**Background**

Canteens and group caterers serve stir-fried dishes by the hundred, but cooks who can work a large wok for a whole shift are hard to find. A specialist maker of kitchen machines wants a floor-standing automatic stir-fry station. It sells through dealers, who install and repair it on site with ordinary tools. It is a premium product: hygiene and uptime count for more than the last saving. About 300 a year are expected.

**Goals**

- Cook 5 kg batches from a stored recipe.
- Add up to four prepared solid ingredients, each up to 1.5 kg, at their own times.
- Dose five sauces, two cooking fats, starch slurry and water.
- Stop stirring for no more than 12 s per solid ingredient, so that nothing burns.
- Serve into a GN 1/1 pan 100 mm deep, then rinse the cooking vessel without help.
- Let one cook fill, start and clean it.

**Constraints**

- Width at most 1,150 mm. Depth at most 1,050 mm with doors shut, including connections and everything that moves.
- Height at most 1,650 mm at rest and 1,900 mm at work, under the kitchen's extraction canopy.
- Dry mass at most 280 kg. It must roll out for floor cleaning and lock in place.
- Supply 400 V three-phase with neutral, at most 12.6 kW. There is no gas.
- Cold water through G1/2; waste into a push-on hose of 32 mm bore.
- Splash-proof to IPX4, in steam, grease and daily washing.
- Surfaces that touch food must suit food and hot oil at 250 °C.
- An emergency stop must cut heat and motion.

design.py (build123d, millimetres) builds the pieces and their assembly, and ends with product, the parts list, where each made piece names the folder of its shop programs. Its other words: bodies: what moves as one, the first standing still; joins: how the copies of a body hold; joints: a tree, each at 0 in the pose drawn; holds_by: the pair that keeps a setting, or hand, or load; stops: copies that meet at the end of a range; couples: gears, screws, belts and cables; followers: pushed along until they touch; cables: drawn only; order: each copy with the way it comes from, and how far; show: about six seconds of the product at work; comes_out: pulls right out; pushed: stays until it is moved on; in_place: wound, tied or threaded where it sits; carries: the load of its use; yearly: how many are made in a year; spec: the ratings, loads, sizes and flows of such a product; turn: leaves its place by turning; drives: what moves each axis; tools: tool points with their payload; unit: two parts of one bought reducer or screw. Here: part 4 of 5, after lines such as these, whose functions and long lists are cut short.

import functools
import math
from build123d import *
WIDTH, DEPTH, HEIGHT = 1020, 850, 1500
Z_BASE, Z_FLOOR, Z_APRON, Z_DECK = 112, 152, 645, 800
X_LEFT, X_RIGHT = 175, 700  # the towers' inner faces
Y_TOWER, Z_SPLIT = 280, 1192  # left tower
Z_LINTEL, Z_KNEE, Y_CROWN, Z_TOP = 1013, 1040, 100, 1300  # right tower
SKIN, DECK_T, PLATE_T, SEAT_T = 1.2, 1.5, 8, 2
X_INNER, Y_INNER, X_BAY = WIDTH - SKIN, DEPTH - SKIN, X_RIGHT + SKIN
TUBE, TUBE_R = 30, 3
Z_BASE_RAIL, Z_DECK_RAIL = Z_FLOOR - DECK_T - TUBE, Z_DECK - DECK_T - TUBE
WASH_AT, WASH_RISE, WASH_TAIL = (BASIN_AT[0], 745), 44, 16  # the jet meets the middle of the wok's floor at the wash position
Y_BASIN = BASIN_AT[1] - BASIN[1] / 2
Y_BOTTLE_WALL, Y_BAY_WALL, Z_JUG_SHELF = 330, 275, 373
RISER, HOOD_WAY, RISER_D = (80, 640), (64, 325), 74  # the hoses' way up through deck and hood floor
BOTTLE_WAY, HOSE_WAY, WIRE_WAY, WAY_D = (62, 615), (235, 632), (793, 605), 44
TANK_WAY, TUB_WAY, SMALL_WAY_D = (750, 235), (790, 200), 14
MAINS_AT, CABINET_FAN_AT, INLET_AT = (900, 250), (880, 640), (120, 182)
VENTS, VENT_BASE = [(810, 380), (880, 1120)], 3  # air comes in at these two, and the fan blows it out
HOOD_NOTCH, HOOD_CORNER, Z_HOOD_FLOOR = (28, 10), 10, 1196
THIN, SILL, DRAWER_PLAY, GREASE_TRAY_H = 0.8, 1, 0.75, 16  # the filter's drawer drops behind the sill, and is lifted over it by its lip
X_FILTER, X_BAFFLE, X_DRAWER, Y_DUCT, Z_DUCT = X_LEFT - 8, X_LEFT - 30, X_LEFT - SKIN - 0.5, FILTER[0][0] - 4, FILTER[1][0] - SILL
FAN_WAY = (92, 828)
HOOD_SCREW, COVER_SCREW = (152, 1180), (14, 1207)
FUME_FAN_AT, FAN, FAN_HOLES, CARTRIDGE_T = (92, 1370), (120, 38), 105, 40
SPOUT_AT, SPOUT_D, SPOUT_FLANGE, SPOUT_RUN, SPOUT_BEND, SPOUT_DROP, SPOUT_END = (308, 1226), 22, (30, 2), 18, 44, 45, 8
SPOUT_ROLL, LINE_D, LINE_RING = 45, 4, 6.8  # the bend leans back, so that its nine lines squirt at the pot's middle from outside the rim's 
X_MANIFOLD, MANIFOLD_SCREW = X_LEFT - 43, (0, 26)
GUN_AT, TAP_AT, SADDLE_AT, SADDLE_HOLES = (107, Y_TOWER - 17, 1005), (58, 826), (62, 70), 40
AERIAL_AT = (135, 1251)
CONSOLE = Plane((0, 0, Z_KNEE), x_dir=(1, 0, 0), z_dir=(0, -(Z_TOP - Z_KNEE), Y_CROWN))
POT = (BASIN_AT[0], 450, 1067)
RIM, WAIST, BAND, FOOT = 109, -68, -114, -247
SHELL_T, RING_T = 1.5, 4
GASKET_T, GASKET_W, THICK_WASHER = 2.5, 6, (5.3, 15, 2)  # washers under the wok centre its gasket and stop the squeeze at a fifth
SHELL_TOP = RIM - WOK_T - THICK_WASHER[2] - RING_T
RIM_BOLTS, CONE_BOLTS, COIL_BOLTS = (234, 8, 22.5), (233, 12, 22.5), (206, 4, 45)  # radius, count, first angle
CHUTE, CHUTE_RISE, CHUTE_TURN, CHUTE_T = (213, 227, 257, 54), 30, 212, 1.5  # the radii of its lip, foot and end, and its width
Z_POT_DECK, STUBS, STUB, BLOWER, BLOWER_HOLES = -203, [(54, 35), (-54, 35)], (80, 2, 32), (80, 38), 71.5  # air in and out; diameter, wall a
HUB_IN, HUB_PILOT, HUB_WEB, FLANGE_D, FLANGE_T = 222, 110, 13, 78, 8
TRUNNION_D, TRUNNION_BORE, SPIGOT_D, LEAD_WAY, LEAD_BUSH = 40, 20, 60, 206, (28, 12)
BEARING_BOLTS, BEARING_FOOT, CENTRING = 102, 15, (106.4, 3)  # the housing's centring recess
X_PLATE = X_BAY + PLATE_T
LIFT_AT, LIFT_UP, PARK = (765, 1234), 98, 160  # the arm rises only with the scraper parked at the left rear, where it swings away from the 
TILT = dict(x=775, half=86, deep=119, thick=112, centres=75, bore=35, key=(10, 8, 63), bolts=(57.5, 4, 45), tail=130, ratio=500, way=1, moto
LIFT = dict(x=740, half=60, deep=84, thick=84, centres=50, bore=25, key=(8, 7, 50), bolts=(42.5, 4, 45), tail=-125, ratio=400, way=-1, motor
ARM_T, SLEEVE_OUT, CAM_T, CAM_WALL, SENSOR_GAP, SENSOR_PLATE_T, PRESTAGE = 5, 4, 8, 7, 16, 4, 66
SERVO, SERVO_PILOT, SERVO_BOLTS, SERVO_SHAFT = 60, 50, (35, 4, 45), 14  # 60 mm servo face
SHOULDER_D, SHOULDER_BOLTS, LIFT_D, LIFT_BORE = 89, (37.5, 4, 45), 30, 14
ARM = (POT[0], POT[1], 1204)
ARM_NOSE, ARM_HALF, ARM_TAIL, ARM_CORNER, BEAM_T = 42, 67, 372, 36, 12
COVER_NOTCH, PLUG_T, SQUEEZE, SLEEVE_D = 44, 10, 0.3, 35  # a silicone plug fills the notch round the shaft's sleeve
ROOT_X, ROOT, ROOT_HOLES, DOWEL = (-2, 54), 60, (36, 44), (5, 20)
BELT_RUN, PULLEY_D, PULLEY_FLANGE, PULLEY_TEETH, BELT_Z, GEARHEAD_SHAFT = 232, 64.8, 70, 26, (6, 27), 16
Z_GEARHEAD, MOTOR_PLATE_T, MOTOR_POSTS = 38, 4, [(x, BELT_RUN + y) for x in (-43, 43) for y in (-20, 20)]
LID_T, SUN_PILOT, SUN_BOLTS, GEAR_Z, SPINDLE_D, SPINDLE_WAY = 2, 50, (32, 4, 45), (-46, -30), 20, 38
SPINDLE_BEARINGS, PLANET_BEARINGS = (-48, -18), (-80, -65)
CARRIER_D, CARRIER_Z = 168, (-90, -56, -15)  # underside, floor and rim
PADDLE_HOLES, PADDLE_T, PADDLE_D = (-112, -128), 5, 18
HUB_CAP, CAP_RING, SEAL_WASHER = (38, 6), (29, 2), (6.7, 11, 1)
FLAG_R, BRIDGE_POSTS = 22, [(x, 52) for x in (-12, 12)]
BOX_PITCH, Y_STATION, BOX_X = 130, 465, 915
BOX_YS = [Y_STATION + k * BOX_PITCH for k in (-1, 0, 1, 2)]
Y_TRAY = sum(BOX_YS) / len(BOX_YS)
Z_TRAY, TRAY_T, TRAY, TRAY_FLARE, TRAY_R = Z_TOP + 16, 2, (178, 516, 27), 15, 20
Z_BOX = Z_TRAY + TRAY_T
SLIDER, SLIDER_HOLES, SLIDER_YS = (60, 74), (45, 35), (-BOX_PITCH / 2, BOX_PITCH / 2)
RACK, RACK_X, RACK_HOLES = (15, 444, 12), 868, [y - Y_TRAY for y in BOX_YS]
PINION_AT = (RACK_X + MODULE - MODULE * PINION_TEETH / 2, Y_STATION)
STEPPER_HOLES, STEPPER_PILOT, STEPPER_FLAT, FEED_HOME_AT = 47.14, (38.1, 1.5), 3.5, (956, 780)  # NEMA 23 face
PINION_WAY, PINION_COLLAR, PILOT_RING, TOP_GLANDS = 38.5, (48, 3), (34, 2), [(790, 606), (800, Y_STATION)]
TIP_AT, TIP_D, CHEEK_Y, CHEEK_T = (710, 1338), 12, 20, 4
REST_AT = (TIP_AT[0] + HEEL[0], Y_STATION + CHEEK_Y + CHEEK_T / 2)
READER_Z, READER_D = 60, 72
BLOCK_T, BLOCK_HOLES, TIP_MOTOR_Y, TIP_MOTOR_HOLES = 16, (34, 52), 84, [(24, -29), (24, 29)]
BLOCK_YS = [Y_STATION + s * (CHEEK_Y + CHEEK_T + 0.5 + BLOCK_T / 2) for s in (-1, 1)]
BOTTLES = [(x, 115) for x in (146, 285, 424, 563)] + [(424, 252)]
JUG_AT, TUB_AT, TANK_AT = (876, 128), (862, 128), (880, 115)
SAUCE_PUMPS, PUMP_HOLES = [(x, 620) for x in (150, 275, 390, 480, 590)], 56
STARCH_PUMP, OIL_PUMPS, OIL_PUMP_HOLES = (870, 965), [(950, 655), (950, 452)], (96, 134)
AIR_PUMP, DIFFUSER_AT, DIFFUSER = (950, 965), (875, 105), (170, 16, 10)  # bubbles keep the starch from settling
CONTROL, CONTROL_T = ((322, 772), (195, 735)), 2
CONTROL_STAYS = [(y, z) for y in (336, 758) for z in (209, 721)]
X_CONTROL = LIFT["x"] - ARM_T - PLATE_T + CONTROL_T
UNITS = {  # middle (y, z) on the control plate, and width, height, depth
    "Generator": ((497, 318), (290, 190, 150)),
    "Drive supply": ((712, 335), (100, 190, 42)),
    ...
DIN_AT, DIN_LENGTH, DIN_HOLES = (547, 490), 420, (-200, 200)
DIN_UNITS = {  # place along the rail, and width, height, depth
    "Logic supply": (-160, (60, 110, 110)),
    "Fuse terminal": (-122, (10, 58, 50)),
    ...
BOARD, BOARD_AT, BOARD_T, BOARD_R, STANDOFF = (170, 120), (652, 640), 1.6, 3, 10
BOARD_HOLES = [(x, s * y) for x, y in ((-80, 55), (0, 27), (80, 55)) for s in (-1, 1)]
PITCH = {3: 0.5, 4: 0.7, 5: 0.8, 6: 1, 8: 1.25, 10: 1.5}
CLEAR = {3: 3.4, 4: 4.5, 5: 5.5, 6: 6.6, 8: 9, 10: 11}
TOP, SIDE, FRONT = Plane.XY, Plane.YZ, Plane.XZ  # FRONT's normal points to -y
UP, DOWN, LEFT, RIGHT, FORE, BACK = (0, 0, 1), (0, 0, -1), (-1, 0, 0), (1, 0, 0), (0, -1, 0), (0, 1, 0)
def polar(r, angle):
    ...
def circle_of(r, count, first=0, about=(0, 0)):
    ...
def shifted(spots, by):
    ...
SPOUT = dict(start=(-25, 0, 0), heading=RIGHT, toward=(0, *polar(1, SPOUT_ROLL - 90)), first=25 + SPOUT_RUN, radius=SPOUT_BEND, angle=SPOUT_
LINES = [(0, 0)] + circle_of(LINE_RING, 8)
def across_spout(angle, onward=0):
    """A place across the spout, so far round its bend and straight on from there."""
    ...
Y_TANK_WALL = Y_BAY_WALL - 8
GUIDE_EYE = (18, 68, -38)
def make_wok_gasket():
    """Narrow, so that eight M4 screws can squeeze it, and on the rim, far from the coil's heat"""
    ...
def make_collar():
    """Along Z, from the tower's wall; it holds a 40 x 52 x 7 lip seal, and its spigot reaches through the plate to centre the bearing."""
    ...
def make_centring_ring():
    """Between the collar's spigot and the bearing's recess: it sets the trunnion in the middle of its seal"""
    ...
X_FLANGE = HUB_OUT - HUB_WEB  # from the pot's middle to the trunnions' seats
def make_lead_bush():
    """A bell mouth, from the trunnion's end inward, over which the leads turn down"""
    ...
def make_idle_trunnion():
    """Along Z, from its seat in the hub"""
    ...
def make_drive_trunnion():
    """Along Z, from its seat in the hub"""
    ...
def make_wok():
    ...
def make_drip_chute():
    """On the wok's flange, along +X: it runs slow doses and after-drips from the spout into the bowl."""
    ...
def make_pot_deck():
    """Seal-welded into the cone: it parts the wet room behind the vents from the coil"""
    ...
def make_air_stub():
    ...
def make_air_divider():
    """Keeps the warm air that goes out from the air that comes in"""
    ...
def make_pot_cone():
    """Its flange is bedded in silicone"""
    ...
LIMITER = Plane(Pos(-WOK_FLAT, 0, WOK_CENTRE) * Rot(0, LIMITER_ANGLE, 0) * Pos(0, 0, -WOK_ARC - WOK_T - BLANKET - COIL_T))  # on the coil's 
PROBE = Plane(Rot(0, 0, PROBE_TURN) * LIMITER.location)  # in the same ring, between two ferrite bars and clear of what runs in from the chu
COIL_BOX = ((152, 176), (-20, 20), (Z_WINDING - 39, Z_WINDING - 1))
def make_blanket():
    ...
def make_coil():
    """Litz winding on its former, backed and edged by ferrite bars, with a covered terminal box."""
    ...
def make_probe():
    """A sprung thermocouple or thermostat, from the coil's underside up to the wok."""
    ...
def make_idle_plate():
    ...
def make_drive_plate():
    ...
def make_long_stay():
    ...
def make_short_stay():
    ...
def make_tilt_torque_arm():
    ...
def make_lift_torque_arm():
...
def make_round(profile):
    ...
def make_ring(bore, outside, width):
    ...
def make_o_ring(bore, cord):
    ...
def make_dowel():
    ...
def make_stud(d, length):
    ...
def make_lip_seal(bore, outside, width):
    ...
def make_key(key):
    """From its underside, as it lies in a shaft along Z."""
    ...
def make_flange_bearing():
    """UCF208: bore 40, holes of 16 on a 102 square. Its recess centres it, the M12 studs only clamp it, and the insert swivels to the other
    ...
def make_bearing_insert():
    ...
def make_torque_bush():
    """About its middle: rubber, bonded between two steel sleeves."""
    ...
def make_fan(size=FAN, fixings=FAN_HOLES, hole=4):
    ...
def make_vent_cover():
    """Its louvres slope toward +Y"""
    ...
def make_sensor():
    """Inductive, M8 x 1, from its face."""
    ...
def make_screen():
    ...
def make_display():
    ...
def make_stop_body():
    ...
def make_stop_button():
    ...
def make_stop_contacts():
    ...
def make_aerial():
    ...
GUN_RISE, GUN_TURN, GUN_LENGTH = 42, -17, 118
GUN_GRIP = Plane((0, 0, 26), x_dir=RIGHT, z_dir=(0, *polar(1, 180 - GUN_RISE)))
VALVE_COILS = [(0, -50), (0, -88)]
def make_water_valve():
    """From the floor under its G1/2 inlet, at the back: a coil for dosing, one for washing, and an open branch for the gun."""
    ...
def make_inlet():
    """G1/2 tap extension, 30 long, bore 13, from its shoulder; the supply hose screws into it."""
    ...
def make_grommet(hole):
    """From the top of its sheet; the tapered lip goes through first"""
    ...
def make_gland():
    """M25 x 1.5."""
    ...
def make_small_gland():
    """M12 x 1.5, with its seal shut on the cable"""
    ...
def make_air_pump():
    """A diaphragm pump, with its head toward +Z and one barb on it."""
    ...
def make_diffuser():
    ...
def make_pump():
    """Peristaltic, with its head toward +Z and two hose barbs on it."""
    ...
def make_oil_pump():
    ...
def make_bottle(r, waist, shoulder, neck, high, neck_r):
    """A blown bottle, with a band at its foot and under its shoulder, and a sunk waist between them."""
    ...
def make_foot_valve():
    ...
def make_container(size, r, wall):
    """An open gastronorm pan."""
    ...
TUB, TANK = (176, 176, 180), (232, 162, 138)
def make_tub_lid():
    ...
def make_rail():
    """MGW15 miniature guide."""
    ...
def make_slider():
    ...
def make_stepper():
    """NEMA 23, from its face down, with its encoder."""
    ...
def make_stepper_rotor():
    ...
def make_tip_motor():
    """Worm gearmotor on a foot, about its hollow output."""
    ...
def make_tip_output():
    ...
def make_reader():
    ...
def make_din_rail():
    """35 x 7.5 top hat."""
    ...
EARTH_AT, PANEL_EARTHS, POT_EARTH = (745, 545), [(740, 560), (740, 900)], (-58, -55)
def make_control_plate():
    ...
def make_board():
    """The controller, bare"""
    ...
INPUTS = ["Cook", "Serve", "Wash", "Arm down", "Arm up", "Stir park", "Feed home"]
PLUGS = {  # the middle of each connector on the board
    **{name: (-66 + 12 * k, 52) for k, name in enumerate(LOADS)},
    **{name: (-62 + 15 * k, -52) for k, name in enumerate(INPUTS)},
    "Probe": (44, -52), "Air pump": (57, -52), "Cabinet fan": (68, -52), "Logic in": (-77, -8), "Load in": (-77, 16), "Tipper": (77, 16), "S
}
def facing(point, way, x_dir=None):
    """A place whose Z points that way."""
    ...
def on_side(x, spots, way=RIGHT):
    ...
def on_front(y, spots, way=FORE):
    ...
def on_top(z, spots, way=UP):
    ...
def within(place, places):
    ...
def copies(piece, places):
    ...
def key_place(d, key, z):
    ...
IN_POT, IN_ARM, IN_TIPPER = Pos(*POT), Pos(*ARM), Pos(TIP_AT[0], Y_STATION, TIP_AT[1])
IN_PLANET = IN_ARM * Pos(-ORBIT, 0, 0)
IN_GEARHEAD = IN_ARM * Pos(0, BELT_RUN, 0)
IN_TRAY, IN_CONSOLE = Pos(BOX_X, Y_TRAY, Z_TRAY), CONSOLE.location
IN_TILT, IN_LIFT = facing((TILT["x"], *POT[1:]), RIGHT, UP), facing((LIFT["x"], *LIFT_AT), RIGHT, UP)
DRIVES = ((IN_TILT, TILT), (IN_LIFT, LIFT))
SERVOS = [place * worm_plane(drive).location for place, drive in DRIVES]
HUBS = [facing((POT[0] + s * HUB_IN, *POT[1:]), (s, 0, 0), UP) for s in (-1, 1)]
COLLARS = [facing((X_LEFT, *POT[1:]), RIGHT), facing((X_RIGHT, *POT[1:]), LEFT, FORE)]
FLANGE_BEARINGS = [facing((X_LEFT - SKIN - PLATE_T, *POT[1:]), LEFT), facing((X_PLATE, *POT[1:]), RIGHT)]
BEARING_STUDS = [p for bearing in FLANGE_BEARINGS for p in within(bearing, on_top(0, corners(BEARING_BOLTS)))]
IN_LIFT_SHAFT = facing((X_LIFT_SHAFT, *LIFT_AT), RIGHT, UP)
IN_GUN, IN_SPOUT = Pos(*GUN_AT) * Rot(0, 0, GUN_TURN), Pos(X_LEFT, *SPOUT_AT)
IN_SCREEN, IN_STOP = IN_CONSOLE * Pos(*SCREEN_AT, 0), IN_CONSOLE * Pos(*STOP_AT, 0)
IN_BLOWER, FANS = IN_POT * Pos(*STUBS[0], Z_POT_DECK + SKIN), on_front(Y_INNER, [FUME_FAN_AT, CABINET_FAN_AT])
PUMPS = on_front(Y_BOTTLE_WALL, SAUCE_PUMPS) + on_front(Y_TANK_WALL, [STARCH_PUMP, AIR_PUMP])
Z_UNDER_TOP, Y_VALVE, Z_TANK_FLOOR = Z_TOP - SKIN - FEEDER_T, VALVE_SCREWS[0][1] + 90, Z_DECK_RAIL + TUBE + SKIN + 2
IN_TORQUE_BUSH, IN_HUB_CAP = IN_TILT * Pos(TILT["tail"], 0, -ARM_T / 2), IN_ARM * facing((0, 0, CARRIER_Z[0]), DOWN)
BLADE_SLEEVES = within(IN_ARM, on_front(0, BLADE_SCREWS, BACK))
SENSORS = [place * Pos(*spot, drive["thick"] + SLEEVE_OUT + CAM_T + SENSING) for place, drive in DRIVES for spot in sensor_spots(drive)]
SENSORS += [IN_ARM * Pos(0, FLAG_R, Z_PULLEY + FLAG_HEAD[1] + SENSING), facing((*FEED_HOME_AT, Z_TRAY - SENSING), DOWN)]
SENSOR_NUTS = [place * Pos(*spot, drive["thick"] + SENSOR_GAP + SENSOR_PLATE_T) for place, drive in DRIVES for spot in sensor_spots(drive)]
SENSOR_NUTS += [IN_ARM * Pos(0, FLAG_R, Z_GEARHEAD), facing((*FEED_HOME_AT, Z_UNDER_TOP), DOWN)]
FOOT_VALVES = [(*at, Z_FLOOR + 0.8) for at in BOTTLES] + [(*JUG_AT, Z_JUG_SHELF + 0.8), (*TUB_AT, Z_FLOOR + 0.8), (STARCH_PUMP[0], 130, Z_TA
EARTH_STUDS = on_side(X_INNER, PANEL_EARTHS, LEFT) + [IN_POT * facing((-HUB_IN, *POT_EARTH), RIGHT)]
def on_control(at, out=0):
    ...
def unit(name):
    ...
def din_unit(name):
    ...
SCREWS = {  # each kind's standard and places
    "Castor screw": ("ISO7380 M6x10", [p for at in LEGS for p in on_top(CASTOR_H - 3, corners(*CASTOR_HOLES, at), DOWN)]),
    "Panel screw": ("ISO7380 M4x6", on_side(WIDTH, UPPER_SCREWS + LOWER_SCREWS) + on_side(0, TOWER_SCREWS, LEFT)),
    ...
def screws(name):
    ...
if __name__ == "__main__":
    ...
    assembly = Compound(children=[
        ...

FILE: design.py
        IN_POT * make_wok(),  # Wok-1
        IN_POT * Rot(0, 0, CHUTE_TURN) * Pos(0, 0, RIM) * make_drip_chute(),  # Drip chute-1

        IN_POT * Pos(0, 0, SHELL_TOP + RING_T) * make_wok_gasket(),  # Wok gasket-1
        *copies(make_ring(*THICK_WASHER), within(IN_POT, on_top(SHELL_TOP + RING_T, circle_of(*RIM_BOLTS)))),  # Wok washer
        IN_POT * make_pot_cone(),  # Pot cone-1
        IN_POT * Pos(0, 0, Z_POT_DECK) * make_pot_deck(),  # Pot deck-1
        *copies(make_air_stub(), within(IN_POT, on_top(Z_POT_DECK - STUB[2], STUBS))),  # Air stub
        IN_POT * make_air_divider(),  # Air divider-1
        IN_BLOWER * make_fan(BLOWER, BLOWER_HOLES, CLEAR[4]),  # Blower-1
        IN_POT * make_blanket(),  # Blanket-1
        IN_POT * make_coil(),  # Coil-1
        IN_POT * PROBE.location * make_probe(),  # Probe-1
        IN_POT * LIMITER.location * make_probe(),  # Limiter-1
        HUBS[0] * Pos(0, 0, X_FLANGE - HUB_IN) * make_idle_trunnion(),  # Idle trunnion-1
        HUBS[1] * Pos(0, 0, X_FLANGE - HUB_IN) * make_drive_trunnion(),  # Drive trunnion-1
        *copies(make_lead_bush(), [hub * Pos(0, 0, X_FLANGE - HUB_IN - FLANGE_T) for hub in HUBS]),  # Lead bush
        *copies(make_collar(), COLLARS),  # Collar
        *copies(make_lip_seal(40, 52, 7), [collar * Pos(0, 0, -0.5) for collar in COLLARS]),  # Trunnion seal
        Pos(X_LEFT - SKIN, 0, 0) * make_idle_plate(),  # Idle plate-1
        Pos(X_BAY, 0, 0) * make_drive_plate(),  # Drive plate-1
        *copies(make_centring_ring(), FLANGE_BEARINGS),  # Centring ring
        *copies(make_flange_bearing(), FLANGE_BEARINGS),  # Flange bearing
        *copies(make_bearing_insert(), FLANGE_BEARINGS),  # Bearing insert
        *copies(make_stud(12, 30), BEARING_STUDS),  # Bearing stud
        *copies(make_ring(13, 24, 2.5), [stud * Pos(0, 0, BEARING_FOOT) for stud in BEARING_STUDS]),  # Bearing washer
        *copies(make_nut(12, 18, 10.8), [stud * Pos(0, 0, BEARING_FOOT + 2.5) for stud in BEARING_STUDS]),  # Bearing nut
        # tilt and lift drives
        facing((X_PLATE, POT[1], POT[2] + TILT["tail"]), RIGHT) * make_long_stay(),  # Long stay-1
        *copies(make_short_stay(), on_side(X_PLATE, [(LIFT_AT[0], LIFT_AT[1] + LIFT["tail"])]) + on_side(X_BAY, CONTROL_STAYS)),  # Short stay
        IN_TILT * make_tilt_torque_arm(),  # Tilt torque arm-1
        IN_TORQUE_BUSH * make_torque_bush(),  # Torque bush-1
        IN_TILT * make_reducer_case(TILT),  # Tilt reducer-1
        IN_TILT * make_reducer_input(TILT),  # Tilt worm-1
        IN_TILT * make_reducer_output(TILT),  # Tilt wheel-1
        SERVOS[0] * make_servo(TILT["motor"]),  # Tilt servo-1
        SERVOS[0] * make_servo_rotor(),  # Tilt rotor-1
        IN_TILT * key_place(TILT["bore"], TILT["key"], TILT["thick"] / 2) * make_key(TILT["key"]),  # Tilt key-1
        IN_TILT * Pos(0, 0, TILT["thick"] + SLEEVE_OUT) * make_tilt_cam(),  # Tilt cam-1
        IN_TILT * Pos(0, 0, TILT["thick"] + SENSOR_GAP) * make_tilt_sensor_plate(),  # Tilt sensor plate-1
        IN_LIFT * make_lift_torque_arm(),  # Lift torque arm-1
        IN_LIFT * make_reducer_case(LIFT),  # Lift reducer-1
        IN_LIFT * make_reducer_input(LIFT),  # Lift worm-1
        IN_LIFT * make_reducer_output(LIFT),  # Lift wheel-1
        SERVOS[1] * make_servo(LIFT["motor"]),  # Lift servo-1
        SERVOS[1] * make_servo_rotor(),  # Lift rotor-1
        IN_LIFT * key_place(LIFT["bore"], LIFT["key"], LIFT["thick"] / 2) * make_key(LIFT["key"]),  # Lift key-1
        IN_LIFT * Pos(0, 0, LIFT["thick"] + SLEEVE_OUT) * make_lift_cam(),  # Lift cam-1
        IN_LIFT * Pos(0, 0, LIFT["thick"] + SENSOR_GAP) * make_lift_sensor_plate(),  # Lift sensor plate-1
        *copies(make_sensor_spacer(), [p for place, drive in DRIVES for p in within(place, on_top(drive["thick"], sensor_bolts(drive)))]),  # Sensor spacer
        *copies(make_sensor(), SENSORS),  # Sensor
        *copies(make_nut(8, 13, 4), SENSOR_NUTS),  # Sensor nut
        facing((X_SHOULDER, *LIFT_AT), RIGHT) * make_shoulder(),  # Shoulder-1
        *copies(make_ring(38.6, 55, 13), [facing((x, *LIFT_AT), RIGHT) for x in X_LIFT_BEARINGS]),  # Lift bearing
        *copies(make_ring(30, 38.5, 13), [facing((x, *LIFT_AT), RIGHT) for x in X_LIFT_BEARINGS]),  # Lift race
        facing((X_SHOULDER + 0.5, *LIFT_AT), RIGHT) * make_lip_seal(SLEEVE_D, 55, 8),  # Lift seal-1
        IN_LIFT_SHAFT * make_lift_shaft(),  # Lift shaft-1
        IN_LIFT_SHAFT * Pos(0, 0, ROOT_X[1] - ROOT_X[0]) * make_seal_sleeve(),  # Seal sleeve-1
        IN_LIFT_SHAFT * key_place(LIFT_D, ROOT_KEY, (ROOT_X[1] - ROOT_X[0]) / 2) * make_key(ROOT_KEY),  # Root key-1
        # arm and stirring head
        IN_LIFT_SHAFT * make_root_block(),  # Root block-1
        IN_ARM * make_arm_plate(),  # Arm plate-1
        *copies(make_dowel(), within(IN_ARM, on_top(-DOWEL[1] / 2, ROOT_DOWELS))),  # Root dowel
        IN_ARM * make_cover_gasket(),  # Cover gasket-1
        IN_ARM * Pos(ARM_HALF + 0.5, 0, 0) * make_cover_plug(),  # Cover plug-1
        IN_ARM * make_arm_cover(),  # Arm cover-1
        *copies(make_cover_lug(), within(IN_ARM, lug_places())),  # Cover lug
        *copies(make_motor_post(), within(IN_ARM, on_top(0, MOTOR_POSTS + BRIDGE_POSTS))),  # Motor post
        IN_ARM * Pos(0, 0, Z_GEARHEAD) * make_sensor_bridge(),  # Sensor bridge-1
        IN_GEARHEAD * Pos(0, 0, Z_GEARHEAD) * make_motor_plate(),  # Motor plate-1
        IN_GEARHEAD * Pos(0, 0, Z_GEARHEAD) * make_stir_motor(),  # Stir motor-1
        IN_GEARHEAD * Pos(0, 0, Z_GEARHEAD) * make_stir_output(),  # Stir output-1
        IN_GEARHEAD * make_pulley(GEARHEAD_SHAFT, PLANET_KEY, False),  # Motor pulley-1
        IN_ARM * make_pulley(SPINDLE_D, SPINDLE_KEY, True),  # Spindle pulley-1
        IN_ARM * make_belt(),  # Belt-1
        IN_ARM * Pos(0, 0, -BEAM_T) * make_head_lid(),  # Head lid-1
        IN_ARM * make_sun_gear(),  # Sun gear-1
        *copies(make_ring(27.6, 42, 12), [IN_ARM * Pos(0, 0, z) for z in SPINDLE_BEARINGS]),  # Spindle bearing
        *copies(make_ring(20, 27, 12), [IN_ARM * Pos(0, 0, z) for z in SPINDLE_BEARINGS]),  # Spindle race
        IN_ARM * Pos(0, 0, SPINDLE_BEARINGS[0] + 12) * make_spindle_spacer(),  # Spindle spacer-1
        IN_ARM * Pos(0, 0, SPINDLE_BEARINGS[0] + 12) * make_spindle_ring(),  # Spindle ring-1
        IN_ARM * make_spindle(),  # Spindle-1
        *copies(make_key(SPINDLE_KEY), [IN_ARM * key_place(SPINDLE_D, SPINDLE_KEY, z) for z in SPINDLE_KEYS]),  # Spindle key
        *copies(make_end_washer(), [place * Pos(0, 0, -3) for place in SCREWS["End screw"][1]]),  # End washer
        IN_ARM * make_carrier(),  # Carrier-1
        IN_HUB_CAP * make_hub_cap(),  # Hub cap-1
        IN_HUB_CAP * Pos(0, 0, 0.375 * CAP_RING[1]) * make_o_ring(*CAP_RING),  # Cap ring-1
        IN_HUB_CAP * Pos(0, 0, HUB_CAP[1]) * make_ring(*SEAL_WASHER),  # Seal washer-1
        IN_ARM * Pos(0, 0, -BEAM_T - LID_T) * make_head_seal(),  # Head seal-1
        IN_PLANET * Pos(0, 0, CARRIER_Z[1]) * make_bearing_retainer(),  # Bearing retainer-1
        *copies(make_ring(21, 32, 9), [IN_PLANET * Pos(0, 0, z) for z in PLANET_BEARINGS]),  # Planet bearing
        *copies(make_ring(15, 20.4, 9), [IN_PLANET * Pos(0, 0, z) for z in PLANET_BEARINGS]),  # Planet race
        IN_PLANET * Pos(0, 0, PLANET_BEARINGS[0] + 9) * make_planet_spacer(),  # Planet spacer-1
        IN_PLANET * Pos(0, 0, PLANET_BEARINGS[0] - 8) * make_lip_seal(18, 28, 7),  # Planet seal-1
        IN_PLANET * make_paddle_shaft(),  # Paddle shaft-1
        IN_PLANET * key_place(PLANET_D, PLANET_KEY, Z_PLANET_KEY) * make_key(PLANET_KEY),  # Planet key-1
        IN_PLANET * make_planet_gear(),  # Planet gear-1
        IN_PLANET * Pos(PADDLE_T / 2, 0, 0) * make_paddle(),  # Paddle-1
        IN_PLANET * Pos(PADDLE_T / 2, 0, 0) * make_paddle_lip(),  # Paddle lip-1
        IN_ARM * make_scraper(),  # Scraper-1
        IN_ARM * make_blade(),  # Blade-1
        *copies(make_blade_bush(), BLADE_SLEEVES),  # Blade bush
        *copies(make_blade_sleeve(), BLADE_SLEEVES),  # Blade sleeve
        # feeder
        Pos(0, 0, Z_TOP - SKIN) * make_feeder_plate(),  # Feeder plate-1
        Pos(BOX_X, Y_RAIL, Z_TOP) * make_rail(),  # Guide rail-1
        *copies(make_slider(), [Pos(BOX_X, Y_TRAY + y, Z_TOP) for y in SLIDER_YS]),  # Slider
        *copies(make_buffer(), on_top(Z_TOP, BUFFERS)),  # Buffer
        Pos(*PINION_AT, Z_UNDER_TOP) * make_stepper(),  # Stepper-1
        Pos(*PINION_AT, Z_UNDER_TOP) * make_stepper_rotor(),  # Stepper rotor-1
        Pos(*PINION_AT, Z_TOP) * make_pinion(),  # Pinion-1
        Pos(*PINION_AT, Z_TOP) * make_pinion_collar(),  # Pinion collar-1
        Pos(*PINION_AT, Z_UNDER_TOP + STEPPER_PILOT[1] + 0.375 * PILOT_RING[1]) * make_o_ring(*PILOT_RING),  # Pilot ring-1
        Pos(RACK_X, Y_TRAY, Z_TRAY) * make_rack(),  # Rack-1
        IN_TRAY * make_tray(),  # Tray-1
        IN_TRAY * Pos(0, 0, TRAY[2]) * make_tray_grid(),  # Tray grid-1
        *copies(make_box(), [Pos(BOX_X, y, Z_BOX) for y in BOX_YS]),  # Box
        *copies(make_claw(), [IN_TIPPER * Pos(0, s * (CHEEK_Y + CHEEK_T / 2), 0) for s in (-1, 1)]),  # Claw
        IN_TIPPER * make_tipper_web(),  # Tipper web-1
        IN_TIPPER * facing((0, 0, 0), BACK) * make_tipper_shaft(),  # Tipper shaft-1
        IN_TIPPER * facing((12, 0, READER_Z), RIGHT) * make_reader(),  # Box reader-1
        *copies(make_bearing_block(), [Pos(TIP_AT[0], y, TIP_AT[1]) for y in BLOCK_YS]),  # Bearing block
        IN_TIPPER * Pos(0, TIP_MOTOR_Y, 0) * make_tip_motor(),  # Tip motor-1
        IN_TIPPER * Pos(0, TIP_MOTOR_Y, 0) * make_tip_output(),  # Tip output-1
        Pos(*REST_AT, Z_TOP) * make_nut(6, 10, 3),  # Rest nut-1
        # liquids
        *copies(make_bottle(67, (110, 198), 250, 298, 335, 19), on_top(Z_FLOOR, BOTTLES)),  # Bottle
        Pos(*JUG_AT, Z_JUG_SHELF) * make_bottle(104, (99, 192), 288, 316, 368, 30),  # Jug-1
        *copies(make_foot_valve(), [Pos(*at) for at in FOOT_VALVES]),  # Foot valve
        Pos(*TUB_AT, Z_FLOOR) * make_container(TUB, 22, 0.8),  # Tub-1
        Pos(*TUB_AT, Z_FLOOR + TUB[2]) * make_tub_lid(),  # Tub lid-1
        Pos(*TANK_AT, Z_DECK_RAIL + TUBE + SKIN) * make_container(TANK, 18, 2),  # Starch tank-1
        *copies(make_pump(), PUMPS[:-1]),  # Pump
        PUMPS[-1] * make_air_pump(),  # Air pump-1
        Pos(*DIFFUSER_AT, Z_TANK_FLOOR) * make_diffuser(),  # Diffuser-1
        *copies(make_oil_pump(), on_front(Y_BAY_WALL, OIL_PUMPS)),  # Oil pump
        Pos(INLET_AT[0], Y_VALVE, Z_FLOOR) * make_water_valve(),  # Water valve-1
        *copies(make_inlet(), on_front(Y_VALVE, [INLET_AT], BACK)),  # Water inlet
        # electrics
        Pos(X_CONTROL, 0, 0) * make_control_plate(),  # Control plate-1
        unit("Generator"),  # Generator-1
        unit("Drive supply"),  # Drive supply-1
        unit("Tilt driver"),  # Tilt driver-1
        unit("Lift driver"),  # Lift driver-1
        unit("Stir driver"),  # Stir driver-1
        unit("Feed driver"),  # Feed driver-1
        on_control(DIN_AT) * make_din_rail(),  # DIN rail-1
        din_unit("Logic supply"),  # Logic supply-1
        din_unit("Safety relay"),  # Safety relay-1
        din_unit("Contactor"),  # Contactor-1
        din_unit("Fuse terminal"),  # Fuse terminal-1
        din_unit("Branch breaker"),  # Branch breaker-1
        din_unit("Breaker"),  # Breaker-1
        din_unit("Terminals"),  # Terminals-1
        on_control(EARTH_AT, -CONTROL_T) * make_stud(6, 16),  # Main earth stud-1
        on_control(EARTH_AT) * make_nut(6, 10, 5.2),  # Main earth nut-1
        *copies(make_round([(0, 0), (3.75, 0), (3.75, 0.8), (3, 0.8), (3, 12), (0, 12)]), EARTH_STUDS),  # Earth stud
        *copies(make_nut(6, 10, 5.2), [stud * Pos(0, 0, 0.8) for stud in EARTH_STUDS]),  # Earth nut
        *copies(make_ring(3, 4.2, STANDOFF), on_side(X_CONTROL - CONTROL_T, shifted(BOARD_HOLES, BOARD_AT))),  # Standoff
        on_control(BOARD_AT, STANDOFF - CONTROL_T) * make_board(),  # Board-1
        *copies(make_grommet(SMALL_WAY_D), [Pos(*JUG_AT, Z_DECK_RAIL + TUBE + GUIDE_EYE[2] + SKIN), Pos(*TUB_WAY, Z_JUG_SHELF), Pos(*TANK_WAY, Z_DECK_RAIL + TUBE + SKIN)]),  # Grommet
        *copies(make_grommet(WAY_D), on_side(X_BAY, [HOSE_WAY, WIRE_WAY]) + on_front(Y_BOTTLE_WALL, [BOTTLE_WAY])),  # Wall grommet
        *copies(make_grommet(RISER_D), [Pos(*RISER, Z_DECK), Pos(*HOOD_WAY, Z_HOOD_FLOOR)]),  # Riser grommet
        *copies(make_vent_cover(), on_front(DEPTH, [CABINET_FAN_AT] + VENTS, BACK)),  # Vent cover
        *copies(make_gland(), on_front(DEPTH, [MAINS_AT], BACK)),  # Gland
        *copies(make_nut(25, 32, 6), on_front(Y_INNER, [MAINS_AT])),  # Gland nut
        *copies(make_small_gland(), on_top(Z_TOP, TOP_GLANDS) + on_top(Z_DUCT - THIN, [FAN_WAY], DOWN)),  # Small gland
        Pos(*FAN_WAY, Z_DUCT) * make_nut(12, 17, 5),  # Small gland nut-1
        IN_SCREEN * make_screen(),  # Screen-1
        IN_SCREEN * make_display(),  # Display-1
        IN_STOP * make_stop_body(),  # Stop body-1
        IN_STOP * make_stop_button(),  # Stop button-1
        IN_STOP * make_stop_contacts(),  # Stop contacts-1
        facing((X_RIGHT, *AERIAL_AT), LEFT) * make_aerial(),  # Aerial-1
        facing((X_BAY, *AERIAL_AT), RIGHT) * make_nut(6, 10, 3.2),  # Aerial nut-1
        # screws
        *screws("Castor screw"),  # Castor screw
        *screws("Panel screw"),  # Panel screw
        *screws("Rear screw"),  # Rear screw
        *screws("Hood screw"),  # Hood screw
        *screws("Sheet screw"),  # Sheet screw
        *screws("Fan screw"),  # Fan screw
        *screws("Blower screw"),  # Blower screw
        *screws("Fan cover screw"),  # Fan cover screw
        *screws("Vent screw"),  # Vent screw
        *screws("Cartridge screw"),  # Cartridge screw
        *screws("Manifold screw"),  # Manifold screw
        *screws("Collar screw"),  # Collar screw
        *screws("Insert screw"),  # Insert screw
        *screws("Trunnion screw"),  # Trunnion screw
        *screws("Wok screw"),  # Wok screw
        *screws("Cone screw"),  # Cone screw
        *screws("Coil screw"),  # Coil screw
        *screws("Reducer screw"),  # Reducer screw
        *screws("Stay screw"),  # Stay screw
        *screws("Bush screw"),  # Bush screw
        *screws("Plate screw"),  # Plate screw
        *screws("Servo screw"),  # Servo screw
        *screws("Sensor plate screw"),  # Sensor plate screw
        *screws("Cam screw"),  # Cam screw
        *screws("Shoulder screw"),  # Shoulder screw
        *screws("Root screw"),  # Root screw
        *screws("Key screw"),  # Key screw
        *screws("Cover screw"),  # Cover screw
        *screws("Sun screw"),  # Sun screw
        *screws("Gearhead screw"),  # Gearhead screw
        *screws("Motor plate screw"),  # Motor plate screw
        *screws("Bridge screw"),  # Bridge screw
        *screws("End screw"),  # End screw
        *screws("Cap screw"),  # Cap screw
        IN_ARM * Pos(*FLAG_AT, Z_PULLEY) * make_flag_screw(),  # Flag screw-1
        *screws("Retainer screw"),  # Retainer screw
        *screws("Pulley screw"),  # Pulley screw
        *screws("Paddle screw"),  # Paddle screw
        *screws("Blade screw"),  # Blade screw
        *screws("Scraper screw"),  # Scraper screw
        *screws("Rail screw"),  # Rail screw
        *screws("Buffer screw"),  # Buffer screw
        *screws("Stepper screw"),  # Stepper screw
        *screws("Pinion screw"),  # Pinion screw
        *screws("Tray screw"),  # Tray screw
        *screws("Rack screw"),  # Rack screw
        *screws("Tipper screw"),  # Tipper screw
        *screws("Rest screw"),  # Rest screw
        *screws("Reader screw"),  # Reader screw
        *screws("Pump screw"),  # Pump screw
        *screws("Unit screw"),  # Unit screw
        *screws("Board screw"),  # Board screw
        *screws("Screen screw"),  # Screen screw
    ])


# ================================================================ cables and hoses
def spot(place, *point):
    return tuple((place * Pos(*point)).position)

def lead(d, finish, *way):
    """A cable along straight runs with round corners. A body's name among the points holds for those after it."""
    points, body, through = [], "frame", []
    for item in way:
        if isinstance(item, str):
            body = item
        elif not points or (Vector(item) - points[-1][1]).length > 0.5:
            points.append((body, Vector(item)))
    runs = [b[1] - a[1] for a, b in zip(points, points[1:])]
    for k, (body, p) in enumerate(points):
        if k in (0, len(runs)):
            through.append([body, p, runs[min(k, len(runs) - 1)].normalized()])
            continue
        before, after = runs[k - 1], runs[k]
        room = min(before.length * (0.95 if k == 1 else 0.49), after.length * (0.95 if k == len(runs) - 1 else 0.49))
        back = min(room, max(4.5 * d * math.tan(math.radians(before.get_angle(after)) / 2), 8))
        through += [[body, p - before.normalized() * back, before.normalized()], [body, p + after.normalized() * back, after.normalized()]]
    return {"d": d, "finish": finish, "through": [[body, [round(v, 2) for v in p], [round(v, 4) for v in way]] for body, p, way in through]}


def port(name, u=0, v=0):
    """A terminal on the front of a unit, or a connector on the board."""
    if name in UNITS:
        (y, z), size = UNITS[name]
    elif name in DIN_UNITS:
        (y, z), size = (DIN_AT[0] + DIN_UNITS[name][0], DIN_AT[1]), DIN_UNITS[name][1]
        size, v = (0, 0, size[2] - 16 * (size[1] > 60)), v * (size[1] / 2 - 8 if size[1] > 60 else 12)
    else:
        (y, z), size = shifted([PLUGS[name]], BOARD_AT)[0], (0, 0, STANDOFF - CONTROL_T + BOARD_T)
    return X_CONTROL + size[2], y + u, z + v


def out(start, x):
    return start, (x, *start[1:])


def jumper(d, a, b, x, finish="grey plastic"):
    return lead(d, finish, *out(a, x), *out(b, x)[::-1])


def riser(start, x, end, stand=0):
    """From the control plate up the right tower, and along -x onto end."""
    return [*out(start, x), (x, end[1], 800 + stand), (x, *end[1:]), end]


def to_left(start, k):
    """From the control plate through the partition, to the space behind the bottle wall."""
    (y, z), x = circle_of(12, 12, 0, WIRE_WAY)[k], max(790 + 4 * k, start[0] + 25)
    return [*out(start, x), (x, y, z), (660 - 5 * k, y, z)]


def to_spout(k):
    """From in front of the bottle wall, up the left tower to the manifold."""
    (x, z), (u, v) = circle_of(14, 8, 0, BOTTLE_WAY)[k], circle_of(14, 8)[k]
    y, high = RISER[1] + v * 1.5, 1140 + v
    return [(x, 200 + 8 * k, z), (x, y, z), (RISER[0] + u * 1.5, y, 780), (RISER[0] + u * 1.5, y, high), (62 + v, SPOUT_AT[0] + u, high), (62 + v, SPOUT_AT[0] + u, SPOUT_AT[1] + v), (X_MANIFOLD, SPOUT_AT[0] + u, SPOUT_AT[1] + v)]


def through_pot(side, v, end):
    """Along a trunnion's bore, over its bush, then down between cheek and jacket and through the waist ring."""
    x = lambda r: POT[0] + side * r
    return ["pot", (x(285), POT[1] + v, POT[2] + 2.5), (x(233), POT[1] + v, POT[2] + 2.5), (x(LEAD_WAY), POT[1] + v, POT[2] - 52), *end]


def through_arm(v, w, end):
    """Along the lift shaft's bore into the arm."""
    return [(X_LIFT_SHAFT + 200, LIFT_AT[0] + v, LIFT_AT[1] + w), "arm", (ARM[0] - 36 - v, LIFT_AT[0] + v, LIFT_AT[1] + w), *[spot(IN_ARM, *p) for p in end]]


def hose_across(k):
    y, z = circle_of(8, 3, 0, HOSE_WAY)[k - 5]
    return [(X_RIGHT + 45, y, z), (X_RIGHT - 60, y, z), (X_RIGHT - 120, 200 + 8 * k, Z_APRON), (120, 200 + 8 * k, Z_APRON)]


HOSE, WIRE, POWER, HOT = "#d8d8d0 plastic", "black rubber", "orange plastic", "#b5523b rubber"
GUN_END, GUN_LEAD = (spot(IN_GUN * GUN_GRIP.location, 0, 0, GUN_LENGTH + more) for more in (0, 42))
SPOUT_WAY = [IN_SPOUT * across_spout(*at) for at in ((0, -SPOUT["first"]), (0, 0), (SPOUT_DROP / 2, 0), (SPOUT_DROP, 0), (SPOUT_DROP, SPOUT_END + SKIN + 2))]
# Thin liquids, at 8 ml/s, leave a line's 2.5 bore at 1.6 m/s and squirt into the bowl. Oil and thick sauce are pumped slower, and run in over the drip chute.
HOSES = [
    *[{"d": LINE_D, "finish": HOSE, "through": [["frame", list(spot(place, *at, 0)), list(Plane(place).z_dir)] for place in SPOUT_WAY]} for at in LINES],
    *[lead(6, HOSE, (x, y, Z_FLOOR + 56.8), (x, y, 540), (pump[0], 235, pump[1] - 14), (pump[0], Y_BOTTLE_WALL - 38, pump[1] - 14))
      for (x, y), pump in zip(BOTTLES[:4], SAUCE_PUMPS[:2] + SAUCE_PUMPS[3:])],
    lead(6, HOSE, (*BOTTLES[4], Z_FLOOR + 56.8), (*BOTTLES[4], 515), (SAUCE_PUMPS[2][0], 255, 560), (SAUCE_PUMPS[2][0], 255, SAUCE_PUMPS[2][1] - 14), (SAUCE_PUMPS[2][0], Y_BOTTLE_WALL - 38, SAUCE_PUMPS[2][1] - 14)),
    *[lead(6, HOSE, (x, Y_BOTTLE_WALL - 38, z + 14), (x, 200 + 8 * k, z + 14), *to_spout(k)) for k, (x, z) in enumerate(SAUCE_PUMPS)],
    lead(6, HOSE, (*JUG_AT, Z_JUG_SHELF + 56.8), (*JUG_AT, 788), (845, 255, 788), (845, 255, OIL_PUMPS[0][1] + 20), spot(facing((OIL_PUMPS[0][0], Y_BAY_WALL, OIL_PUMPS[0][1]), FORE), -64, 20, 20)),
    lead(6, HOSE, (OIL_PUMPS[0][0] - 64, 255, OIL_PUMPS[0][1] - 20), (810, 255, OIL_PUMPS[0][1] - 20), *hose_across(5), *to_spout(5)),
    lead(6, HOSE, (*TUB_AT, Z_FLOOR + 56.8), (*TUB_AT, 232), (*TUB_WAY, 315), (*TUB_WAY, 392), (810, 255, OIL_PUMPS[1][1] - 20), (OIL_PUMPS[1][0] - 64, 255, OIL_PUMPS[1][1] - 20)),
    lead(6, HOSE, (OIL_PUMPS[1][0] - 64, 255, OIL_PUMPS[1][1] + 20), (790, 255, OIL_PUMPS[1][1] + 20), (790, 245, HOSE_WAY[1] - 8), *hose_across(6), *to_spout(6)),
    lead(6, HOSE, (*FOOT_VALVES[7][:2], FOOT_VALVES[7][2] + 56), (STARCH_PUMP[0], 130, STARCH_PUMP[1] - 14), (STARCH_PUMP[0], Y_TANK_WALL - 38, STARCH_PUMP[1] - 14)),
    lead(6, HOSE, (STARCH_PUMP[0], Y_TANK_WALL - 38, STARCH_PUMP[1] + 14), (STARCH_PUMP[0], 195, STARCH_PUMP[1] + 14), (*TANK_WAY, STARCH_PUMP[1] + 14), (*TANK_WAY, 700), *hose_across(7), *to_spout(7)),
    lead(8, "blue plastic", (INLET_AT[0] + 8, Y_VALVE - 108, INLET_AT[1]), (INLET_AT[0] + 8, RISER[1], INLET_AT[1]), (*RISER, 700), (*RISER, 1140), (62, SPOUT_AT[0], 1140), (62, *SPOUT_AT), (X_MANIFOLD, *SPOUT_AT)),
    lead(10, "blue plastic", (INLET_AT[0] - 8, Y_VALVE - 108, INLET_AT[1]), (INLET_AT[0] - 8, RISER[1] - 28, INLET_AT[1]), (RISER[0], RISER[1] - 28, 700), (RISER[0], RISER[1] - 28, 880), (TAP_AT[0], 440, 880), (TAP_AT[0], 370, TAP_AT[1]), (TAP_AT[0], Y_TOWER + 22, TAP_AT[1])),
    lead(10, "blue plastic", (INLET_AT[0], Y_VALVE - 108, INLET_AT[1] - 14), (INLET_AT[0], 685, INLET_AT[1] - 14), (X_LEFT, 600, 240), (X_LEFT, 560, WASH_AT[1]), (X_LEFT, 20, WASH_AT[1]), (WASH_AT[0], 20, WASH_AT[1]),
         (WASH_AT[0], Y_BASIN + DECK_T - WASH_TAIL, WASH_AT[1])),
    lead(6, HOSE, spot(PUMPS[-1], 0, 0, 38), (AIR_PUMP[0], DIFFUSER_AT[1], AIR_PUMP[1]), (AIR_PUMP[0], DIFFUSER_AT[1], Z_TANK_FLOOR + DIFFUSER[2] + 12)),
    {"d": 11, "finish": "stainless steel", "through": [["frame", [TAP_AT[0], Y_TOWER - 48, TAP_AT[1]], [-0.3, -1, 0.1]], ["frame", [44, 112, 975], [0, 0, 1]], ["frame", [56, 138, 1128], [0.25, 0.75, 0.5]],
                                                       ["frame", list(GUN_END), list((Vector(GUN_END) - Vector(GUN_LEAD)).normalized())]]},
]
# Rails: 400 V 3N from the gland, through terminals and the 32 A breaker, 19 A. The contactor switches the generator (18 A) and two 10 A branches: one
# for both 230 V servo drivers (2.8 A and 1.6 A, thrice that at peak; each feeds its motor's brake and reads its encoder), one for the 48 V 12.5 A drive
# supply, which feeds the stir driver (10 A, Hall sensors) and the feed driver (3 A, encoder). The third branch stays on, for the 24 V 10 A logic supply:
# through the 6.3 A fuse it feeds the board, which has a fuse of its own for each thin lead: 0.5 A for sensors, probe and box reader, 1.5 A for the screen,
# 2 A for the fume fan (1 A), 1 A for the blower (0.5 A), 1 A for cabinet fan and air pump (0.3 A each). From the board, the load rail runs through the safety relay
# and back: eight pumps (0.8 A each, two at a time), dosing and wash valve (0.3 A each), tipper (2.9 A, H-bridge on the board). The stop button's two channels,
# the wok's limiter and the coil's cut-out open the safety relay, which drops contactor and load rail whatever the board does. The board reads seven sensors,
# the wok probe (4 to 20 mA, so that a broken lead reads as a fault and stops the heat) and the tipper's encoder, and runs generator, drivers, reader and screen
# over RS-485; it raises the arm only while the park sensor sees its flag. Earth runs from the terminals to the main stud, and on to the pot and both service panels.
# The oil pumps' line heaters (PTC, 0.25 A each) lie on the load rail too, and return by a third core, so that they warm the oil while the pumps stand.
# All leads in the pot are silicone under glass braid, for 180 C. They are laid untwisted at half tilt and tied only at the foot of their loops: 110 degrees a metre.
# The earth leads' ring lugs, which lie under the nuts, are left off, and so are the plugs and the ties that hold the runs to the frame
EARTH, MAIN_EARTH = "#9acd32 plastic", (X_CONTROL + 14, *EARTH_AT)
WIRES = [
    lead(15, WIRE, (MAINS_AT[0], DEPTH + 26, MAINS_AT[1]), (MAINS_AT[0], 700, MAINS_AT[1]), (MAINS_AT[0], 682, 478), port("Terminals", 0, -1)),
    jumper(9, port("Terminals", 0, 1), port("Breaker", 15, 1), 850, POWER),
    jumper(9, port("Breaker", 0, -1), port("Contactor", 8, -1), 870, POWER),
    jumper(9, port("Contactor", -8, -1), port("Generator", 0, 60), 925, POWER),
    jumper(7, port("Breaker", -20, 1), port("Branch breaker", 18, 1), 830),
    jumper(7, port("Contactor", -12, 1), port("Branch breaker", -18, 1), 850),
    jumper(7, port("Contactor", 12, 1), port("Branch breaker", 0, 1), 860),
    jumper(5, port("Branch breaker", 18, -1), port("Logic supply", 0, 1), 880),
    jumper(5, port("Branch breaker", 0, -1), port("Drive supply", 0, 70), 900),
    jumper(5, port("Branch breaker", -15, -1), port("Lift driver", 0, -50), 890),
    jumper(5, port("Branch breaker", -21, -1), port("Tilt driver", 0, -50), 900),
    jumper(5, port("Drive supply", -25, 70), port("Stir driver", 0, -42), 910),
    jumper(4, port("Drive supply", 25, 70), port("Feed driver", 0, -38), 918),
    jumper(4, port("Logic supply", -15, -1), port("Fuse terminal", 0, -1), 850, "red plastic"),
    jumper(4, port("Fuse terminal", 0, 1), port("Logic in"), 872, "red plastic"),
    jumper(4, port("Logic supply", 15, -1), port("Safety relay", 0, -1), 862, "red plastic"),
    jumper(4, port("Safety relay", 5, 1), port("Load in"), 866, "red plastic"),
    jumper(3, port("Safety relay", 6, -1), port("Contactor", 17, -1), 850),
    *[jumper(3, port(a, 0, v), port(b, 0, w), x) for a, v, b, w, x in (("Bus", 0, "Feed driver", 0, 830), ("Feed driver", -15, "Stir driver", -15, 835), ("Stir driver", 5, "Lift driver", 5, 880),
                                                                    ("Lift driver", -15, "Tilt driver", -15, 880), ("Tilt driver", -32, "Generator", 20, 935))],
    jumper(4, port("Terminals", 24, 1), MAIN_EARTH, 810, EARTH),
    *[lead(4, EARTH, *out(MAIN_EARTH, x), (x, y - 90, z - 130), (x, y - 30, z - 130), (x, y, z), (X_INNER - 12, y, z)) for x, (y, z) in zip((960, 970), PANEL_EARTHS)],  # each with a loop, to set its panel aside
    lead(1.5, "stainless steel", (HOOD_SCREW[0], Y_TOWER - 1, HOOD_SCREW[1] - 3.8), (HOOD_SCREW[0], Y_TOWER - 4, 1134), (X_LEFT + 4, Y_TOWER - 4, 1134), (X_LEFT + 4, Y_TOWER + 14, 1134),
         (X_LEFT, Y_TOWER + 24, 1134)),  # the bonding lead from the hood's screw round the tower's corner
    *[lead(7, HOT, *out(port("Generator", -70 + 3 * v, 60), 965), (965, POT[1] + 3 * v, 780), (970, POT[1] + 150 + 3 * v, 880), (970, POT[1] + 150 + 3 * v, POT[2] - v), (970, POT[1] + v, POT[2]), (900, POT[1] + v, POT[2]),
           *through_pot(1, v, [spot(IN_POT, x, v, COIL_BOX[2][0] + 10) for x in (LEAD_WAY, COIL_BOX[0][1])])) for v in (-3.7, 3.7)],
    *[lead(d, finish, *riser(port(driver, 0, v), x, spot(servo, 0, SERVO / 2 + 10, drive["motor"] - back)))
      for driver, servo, drive, x in (("Tilt driver", SERVOS[0], TILT, 925), ("Lift driver", SERVOS[1], LIFT, 940)) for d, finish, v, back in ((7, POWER, 50, 45), (5, "green plastic", 30, 12))],
    lead(6, POWER, *riser(port("Stir driver", 0, 42), 915, (860, LIFT_AT[0] - 3, LIFT_AT[1])), *through_arm(-3, 0, [(-42, 270, 72), (-42, 175, 72), (-29.5, 140, Z_GEARHEAD + SERVO / 2)])),
    lead(4, WIRE, *riser(port("Stir driver", 0, 25), 905, (860, LIFT_AT[0] + 2.5, LIFT_AT[1] + 2.6)), *through_arm(2.5, 2.6, [(-42, 270, 62), (-42, 150, 62), (-29.5, 110, Z_GEARHEAD + SERVO / 2)])),
    lead(3, WIRE, *riser(port("Stir park"), 895, (860, LIFT_AT[0] + 2.5, LIFT_AT[1] - 2.6)), *through_arm(2.5, -2.6, [(-42, 270, 50), (-42, 170, 50), (-34, 55, 50), (-18, 40, 77), (0, FLAG_R, 77), (0, FLAG_R, SENSORS[5].position.Z - ARM[2] + 30)])),
    *[lead(3, WIRE, *riser(port(name), 948 + 4 * k, spot(SENSORS[k], 0, 0, 30))) for k, name in enumerate(INPUTS[:5])],
    lead(3, WIRE, *out(port("Feed home"), FEED_HOME_AT[0] + 16), (FEED_HOME_AT[0] + 16, FEED_HOME_AT[1], 900), (*FEED_HOME_AT, 1250), spot(SENSORS[6], 0, 0, 30)),
    lead(6, WIRE, *riser(port("Feed driver", 0, 38), 980, (PINION_AT[0] + 28.5, PINION_AT[1], Z_UNDER_TOP - 45))),
    lead(5, WIRE, *out(port("Tipper"), 930), (930, 610, 1250), (*TOP_GLANDS[0], 1250), (*TOP_GLANDS[0], TIP_AT[1] + 2), (TOP_GLANDS[0][0], Y_STATION + TIP_MOTOR_Y + 18.3, TIP_AT[1] + 2)),
    lead(3, WIRE, *out(port("Reader"), 920), (920, 600, 1240), (TOP_GLANDS[1][0], 540, 1250), (*TOP_GLANDS[1], 1250), (*TOP_GLANDS[1], 1345), (772, Y_STATION, 1345), (760, Y_STATION, 1308), (735, Y_STATION, 1312), "tipper",
         (TIP_AT[0] + 16, Y_STATION, TIP_AT[1] + 6), (TIP_AT[0] + 19, Y_STATION, TIP_AT[1] + READER_Z - READER_D / 2)),
    lead(5, WIRE, *out(port("Screen"), 985), (985, 340, 800), (985, 300, 1120), spot(IN_SCREEN, 100, 0, -80), spot(IN_SCREEN, 100, 0, -32)),
    lead(5, "yellow plastic", *out(port("Safety relay", -5, 1), 975), (975, 320, 800), (975, 300, 1045), spot(IN_STOP, 0, 0, -85), spot(IN_STOP, 0, 0, -52)),
    lead(2.5, WIRE, spot(IN_SCREEN, -100, 50, -32), spot(IN_SCREEN, -100, 50, -55), (X_RIGHT + 35, *AERIAL_AT), (X_RIGHT + 10, *AERIAL_AT)),
    *[lead(4, WIRE, *to_left(port(f"Pump {k + 1}"), k), (660 - 5 * k, 560, z), (x, 470, z), spot(PUMPS[k], 0, 0, -62)) for k, (x, z) in enumerate(SAUCE_PUMPS)],
    *[lead(4, WIRE, *out(port(f"Pump {k + 6}"), 895), (x, 420, z), (x, Y_BAY_WALL + 74, z)) for k, (x, z) in enumerate(OIL_PUMPS)],
    lead(4, WIRE, *out(port("Pump 8"), 800), (800, 640, 850), (STARCH_PUMP[0], 355, 900), (STARCH_PUMP[0], 355, STARCH_PUMP[1]), spot(PUMPS[5], 0, 0, -62)),
    lead(4, WIRE, *out(port("Air pump"), AIR_PUMP[0]), (AIR_PUMP[0], 640, 850), (AIR_PUMP[0], 355, 900), (AIR_PUMP[0], 355, AIR_PUMP[1]), spot(PUMPS[-1], 0, 0, -50)),
    *[lead(4, WIRE, *to_left(port(name), k), (INLET_AT[0], Y_VALVE + y, 420), (INLET_AT[0], Y_VALVE + y, INLET_AT[1] + 52)) for name, k, (_, y) in zip(("Valve", "Wash valve"), (5, 11), VALVE_COILS)],
    lead(4, WIRE, *to_left(port("Fume fan"), 6), (RISER[0], RISER[1] + 29, 630), (RISER[0], RISER[1] + 29, 1165), (85, 345, 1165), (85, 345, 1210), (*FAN_WAY, 1210), (*FAN_WAY, FUME_FAN_AT[1] - 60)),
    lead(4, WIRE, *out(port("Cabinet fan"), CABINET_FAN_AT[0]), (CABINET_FAN_AT[0], DEPTH - 20, 745), (CABINET_FAN_AT[0], DEPTH - 20, CABINET_FAN_AT[1] + 60)),
    *[lead(4, finish, *to_left(start, k), (*(up := shifted([polar(30, angle)], RISER)[0]), 625), (*up, 900), (70, POT[1] + v, 960), (70, POT[1] + v, POT[2]), *through_pot(-1, v, [spot(IN_POT, *p) for p in end]))
      for finish, start, k, angle, v, end in (
          (HOT, port("Probe"), 7, 180, -2.1, [(-LEAD_WAY, -8, -115), (-135, -60, -165), spot(PROBE.location, 0, 0, -38), spot(PROBE.location, 0, 0, -16)]),
          (HOT, port("Blower"), 8, 0, 2.1, [(-LEAD_WAY, 10, -115), (-110, 16, -190), (STUBS[0][0] - BLOWER[0] / 2, 16, -190)]),
          (EARTH, MAIN_EARTH, 9, 202.5, -6.3, [(8 - LEAD_WAY, -35, -64), (12 - HUB_IN, *POT_EARTH)]),
          (HOT, port("Safety relay", 0, 1), 10, 22.5, 6.3, [(-LEAD_WAY, 2, -110), spot(LIMITER.location, 0, 0, -34), spot(LIMITER.location, 0, 0, -16)]))],
    lead(4, HOT, "pot", *[spot(IN_POT * Rot(0, 0, turn) * LIMITER.location, 0, *at) for turn, at in ((0, (5, -12)), (-15, (0, -20)), (-30, (0, -20)), (-30, (0, 0)))]),  # on from the limiter to the coil's cut-out
]


# ================================================================ the product
STEEL, ALUMINIUM, BLACK = "stainless steel 304", "aluminium 6061-T6", "#1e1e20 paint"


def made(names, material=STEEL, finish="stainless steel", **more):
    return {name: {"folder": name.lower().replace(" ", "_"), "material": material, "finish": finish, **more} for name in names.split(", ")}


def bought(name, finish=None, grams=None, material=None, threads=None):
    return {key: value for key, value in dict(bought=name, finish=finish, grams=grams, material=material, threads=threads).items() if value}


def threads(plane, spots, d, limits, male=False, pitch=None):
    return [{"male": male, "d": d, "pitch": pitch or PITCH[d], "from": list(spot(plane.location, *at, limits[0])), "to": list(spot(plane.location, *at, limits[1]))} for at in spots]


def thread(d, pitch, limits, male=False):
    return threads(TOP, [(0, 0)], d, limits, male, pitch)


def named(name, *numbers):
    """Copies of a piece: those numbered, or all of a kind of screw."""
    return [f"{name}-{k}" for k in (numbers or range(1, len(SCREWS[name][1]) + 1))]


def run(name, first, last):
    return named(name, *range(first, last + 1))


def listed(*items):
    """Copies from lists and from names with commas between them; a name without a number is the first copy."""
    return [copy for item in items for copy in ([name if name[-1].isdigit() else f"{name}-1" for name in item.split(", ")] if isinstance(item, str) else item)]


def put(way, travel, *items):
    return {"put": listed(*items), "from": list(way), "travel": travel}


def put_along(path, *items):
    return {"put": listed(*items), "path": [list(move) for move in path]}


def each(way, travel, *items):
    return [put(way, travel, [copy]) for copy in listed(*items)]


def group(name, first, *steps):
    return {"group": name, "steps": [{"put": listed(first)}, *steps]}


def joined(how, first, *others):
    return [[listed(first)[0], other, how] for other in listed(*others)]


def paired(how, firsts, seconds):
    return [[a, b, how] for a, b in zip(listed(firsts), listed(seconds))]


def worm_drive(name, drive, watts, grams):
    reducer = f"worm reducer size {drive['centres']}, {drive['ratio'] // 5}:1, with 5:1 planetary stage and hollow output {drive['bore']}"
    servo = f"AC servo motor 60 mm, 230 V {watts} W, with brake and absolute encoder"
    faces = [t for limits in ((0, 16), (drive["thick"], drive["thick"] - 16)) for t in threads(TOP, circle_of(*drive["bolts"]), 8, limits)]
    return {
        f"{name} reducer": bought(reducer, "#3c6ea5 paint", grams[0], threads=faces + threads(worm_plane(drive), circle_of(*SERVO_BOLTS), 5, (0, -12))),
        f"{name} worm": bought(reducer, "steel", grams[1]), f"{name} wheel": bought(reducer, "bronze", grams[2]),
        f"{name} servo": bought(servo, BLACK, grams[3]), f"{name} rotor": bought(servo, "steel", grams[4]),
        f"{name} key": bought("parallel key DIN 6885 A {}x{}x{}".format(*drive["key"]), "steel", material="steel C45"),
    }


def worm_drive_steps(name, k, *more):
    """Reducer, torque arm and servo, built on the bench."""
    way = (0, DRIVES[k][1]["way"], 0)
    return group(f"{name} drive", f"{name} reducer, {name} worm, {name} wheel", put(LEFT, 30, f"{name} torque arm"), put(LEFT, 30, run("Reducer screw", 4 * k + 1, 4 * k + 4)),
                 put(way, 60, f"{name} servo, {name} rotor"), put(way, 150, run("Servo screw", 4 * k + 1, 4 * k + 4)), *more)


def sensor_steps(name, k, sensors, way):
    return [put_along(way, f"{name} cam"), put(DOWN, 15, named("Cam screw", k + 1)),
            *[put_along(way, pieces) for pieces in (run("Sensor spacer", 2 * k + 1, 2 * k + 2), f"{name} sensor plate", run("Sensor plate screw", 2 * k + 1, 2 * k + 2), run("Sensor", *sensors), run("Sensor nut", *sensors))]]


def hinge(name, on, moves, at, axis, **more):
    return {"name": name, "type": "hinge", "on": on, "moves": moves, "at": list(at), "axis": list(axis), **more}


def axis_of(place):
    return list(Plane(place).z_dir)


CASTOR, UCF, HINGES = "swivel castor 50 mm with total-lock brake, 250 kg", "stainless flange bearing UCF208 with centring recess and set screws", ("piano hinge 40 x 489", "piano hinge 40 x 857, black")
STIR_MOTOR, TIP_MOTOR = "geared brushless motor 48 V 400 W, 50:1, right-angle, IP65, with Hall sensors; shaft 16, for 1500 N radial", "geared DC motor 24 V 40 W, worm 200:1, with absolute output encoder"
STEPPER, GUIDE, PANEL_PC, STOP = "closed-loop stepper motor NEMA 23, 48 V, 1.2 N m, IP65 with shaft seal", "linear guide MGW15H, stainless", "touch panel computer 11.6 inch, 24 V 15 W, with Wi-Fi", "emergency stop 22 mm, latching, two NC contacts"
OUTWARD, INWARD = tuple(CONSOLE.z_dir), tuple(-CONSOLE.z_dir)
DOOR_NAMES = ("left door", "right door", "tall door")
DOOR_PIECES = [listed("Low door, Low pane, Low handle, Low leaf"), listed("Low door-2, Low pane-2, Low handle-2, Low leaf-2"), listed("Tall door, Tall pane, Tall handle, Tall leaf")]
DOOR_SWING = (150, 150, 150)
PAST_SEAT, PAST_SCREEN = [(110, 0, 0), (0, -90, -90), (250, 0, 0)], [(0, 180, -10), (350, 0, 0)]  # ways in through the upper service opening
PAST_SHAFT, PAST_FILTER = [(165, 0, 0), (0, -90, -90), (200, 0, 0)], [(0, -300, 0), (200, 0, 0)]

product = {
    "name": "Automatic stir-fry station",
    "yearly": 300,
    "pieces": {
        **made("Floor pan, Side rail, Long rail, Short rail, Tower rail, Post, Rear post, Tower post, Drive post, Leg, Foot plate, Left side, Partition, Lower side, Upper side, Lower seat, Upper seat, "
               "Lower panel, Upper panel, Console, Deck, Basin, Basin front, Basin back, Strainer, Drain, Bottle wall, Bay wall, Tank wall, Jug shelf, Hose guide, Rear panel, Rear wall, Splash wall, Left tower, Tower cover, Hood, "
               "Hood wall, Hood floor, Hood cover, Duct, Duct end, Spout, Spout flange, Nozzle plate, Control plate"),
        **made("Gun holder", "stainless spring steel 301", flexible=True),
        **made("Pot shell, Rim ring, Waist ring, Cheek, Hub, Pot cone, Idle trunnion, Drive trunnion, Collar, Idle plate, Drive plate, Long stay, Short stay, Tilt torque arm, Lift torque arm, Tilt cam, "
               "Lift cam, Tilt sensor plate, Lift sensor plate, Lift shaft, Seal sleeve, Pot deck, Air stub, Air divider, Centring ring"),
        **made("Arm cover, Cover lug, Motor plate, Head lid, Spindle, Spindle spacer, Spindle ring, Planet spacer, Bearing retainer, End washer, Hub cap, Sensor bridge, Paddle shaft, Paddle, Scraper, Blade sleeve"),
        **made("Feeder plate, Rack, Tray, Tray grid, Claw, Tipper web, Tipper shaft, Pinion collar"),
        **made("Grease filter, Filter baffle, Grease tray, Drawer side", finish="#55575a paint"),
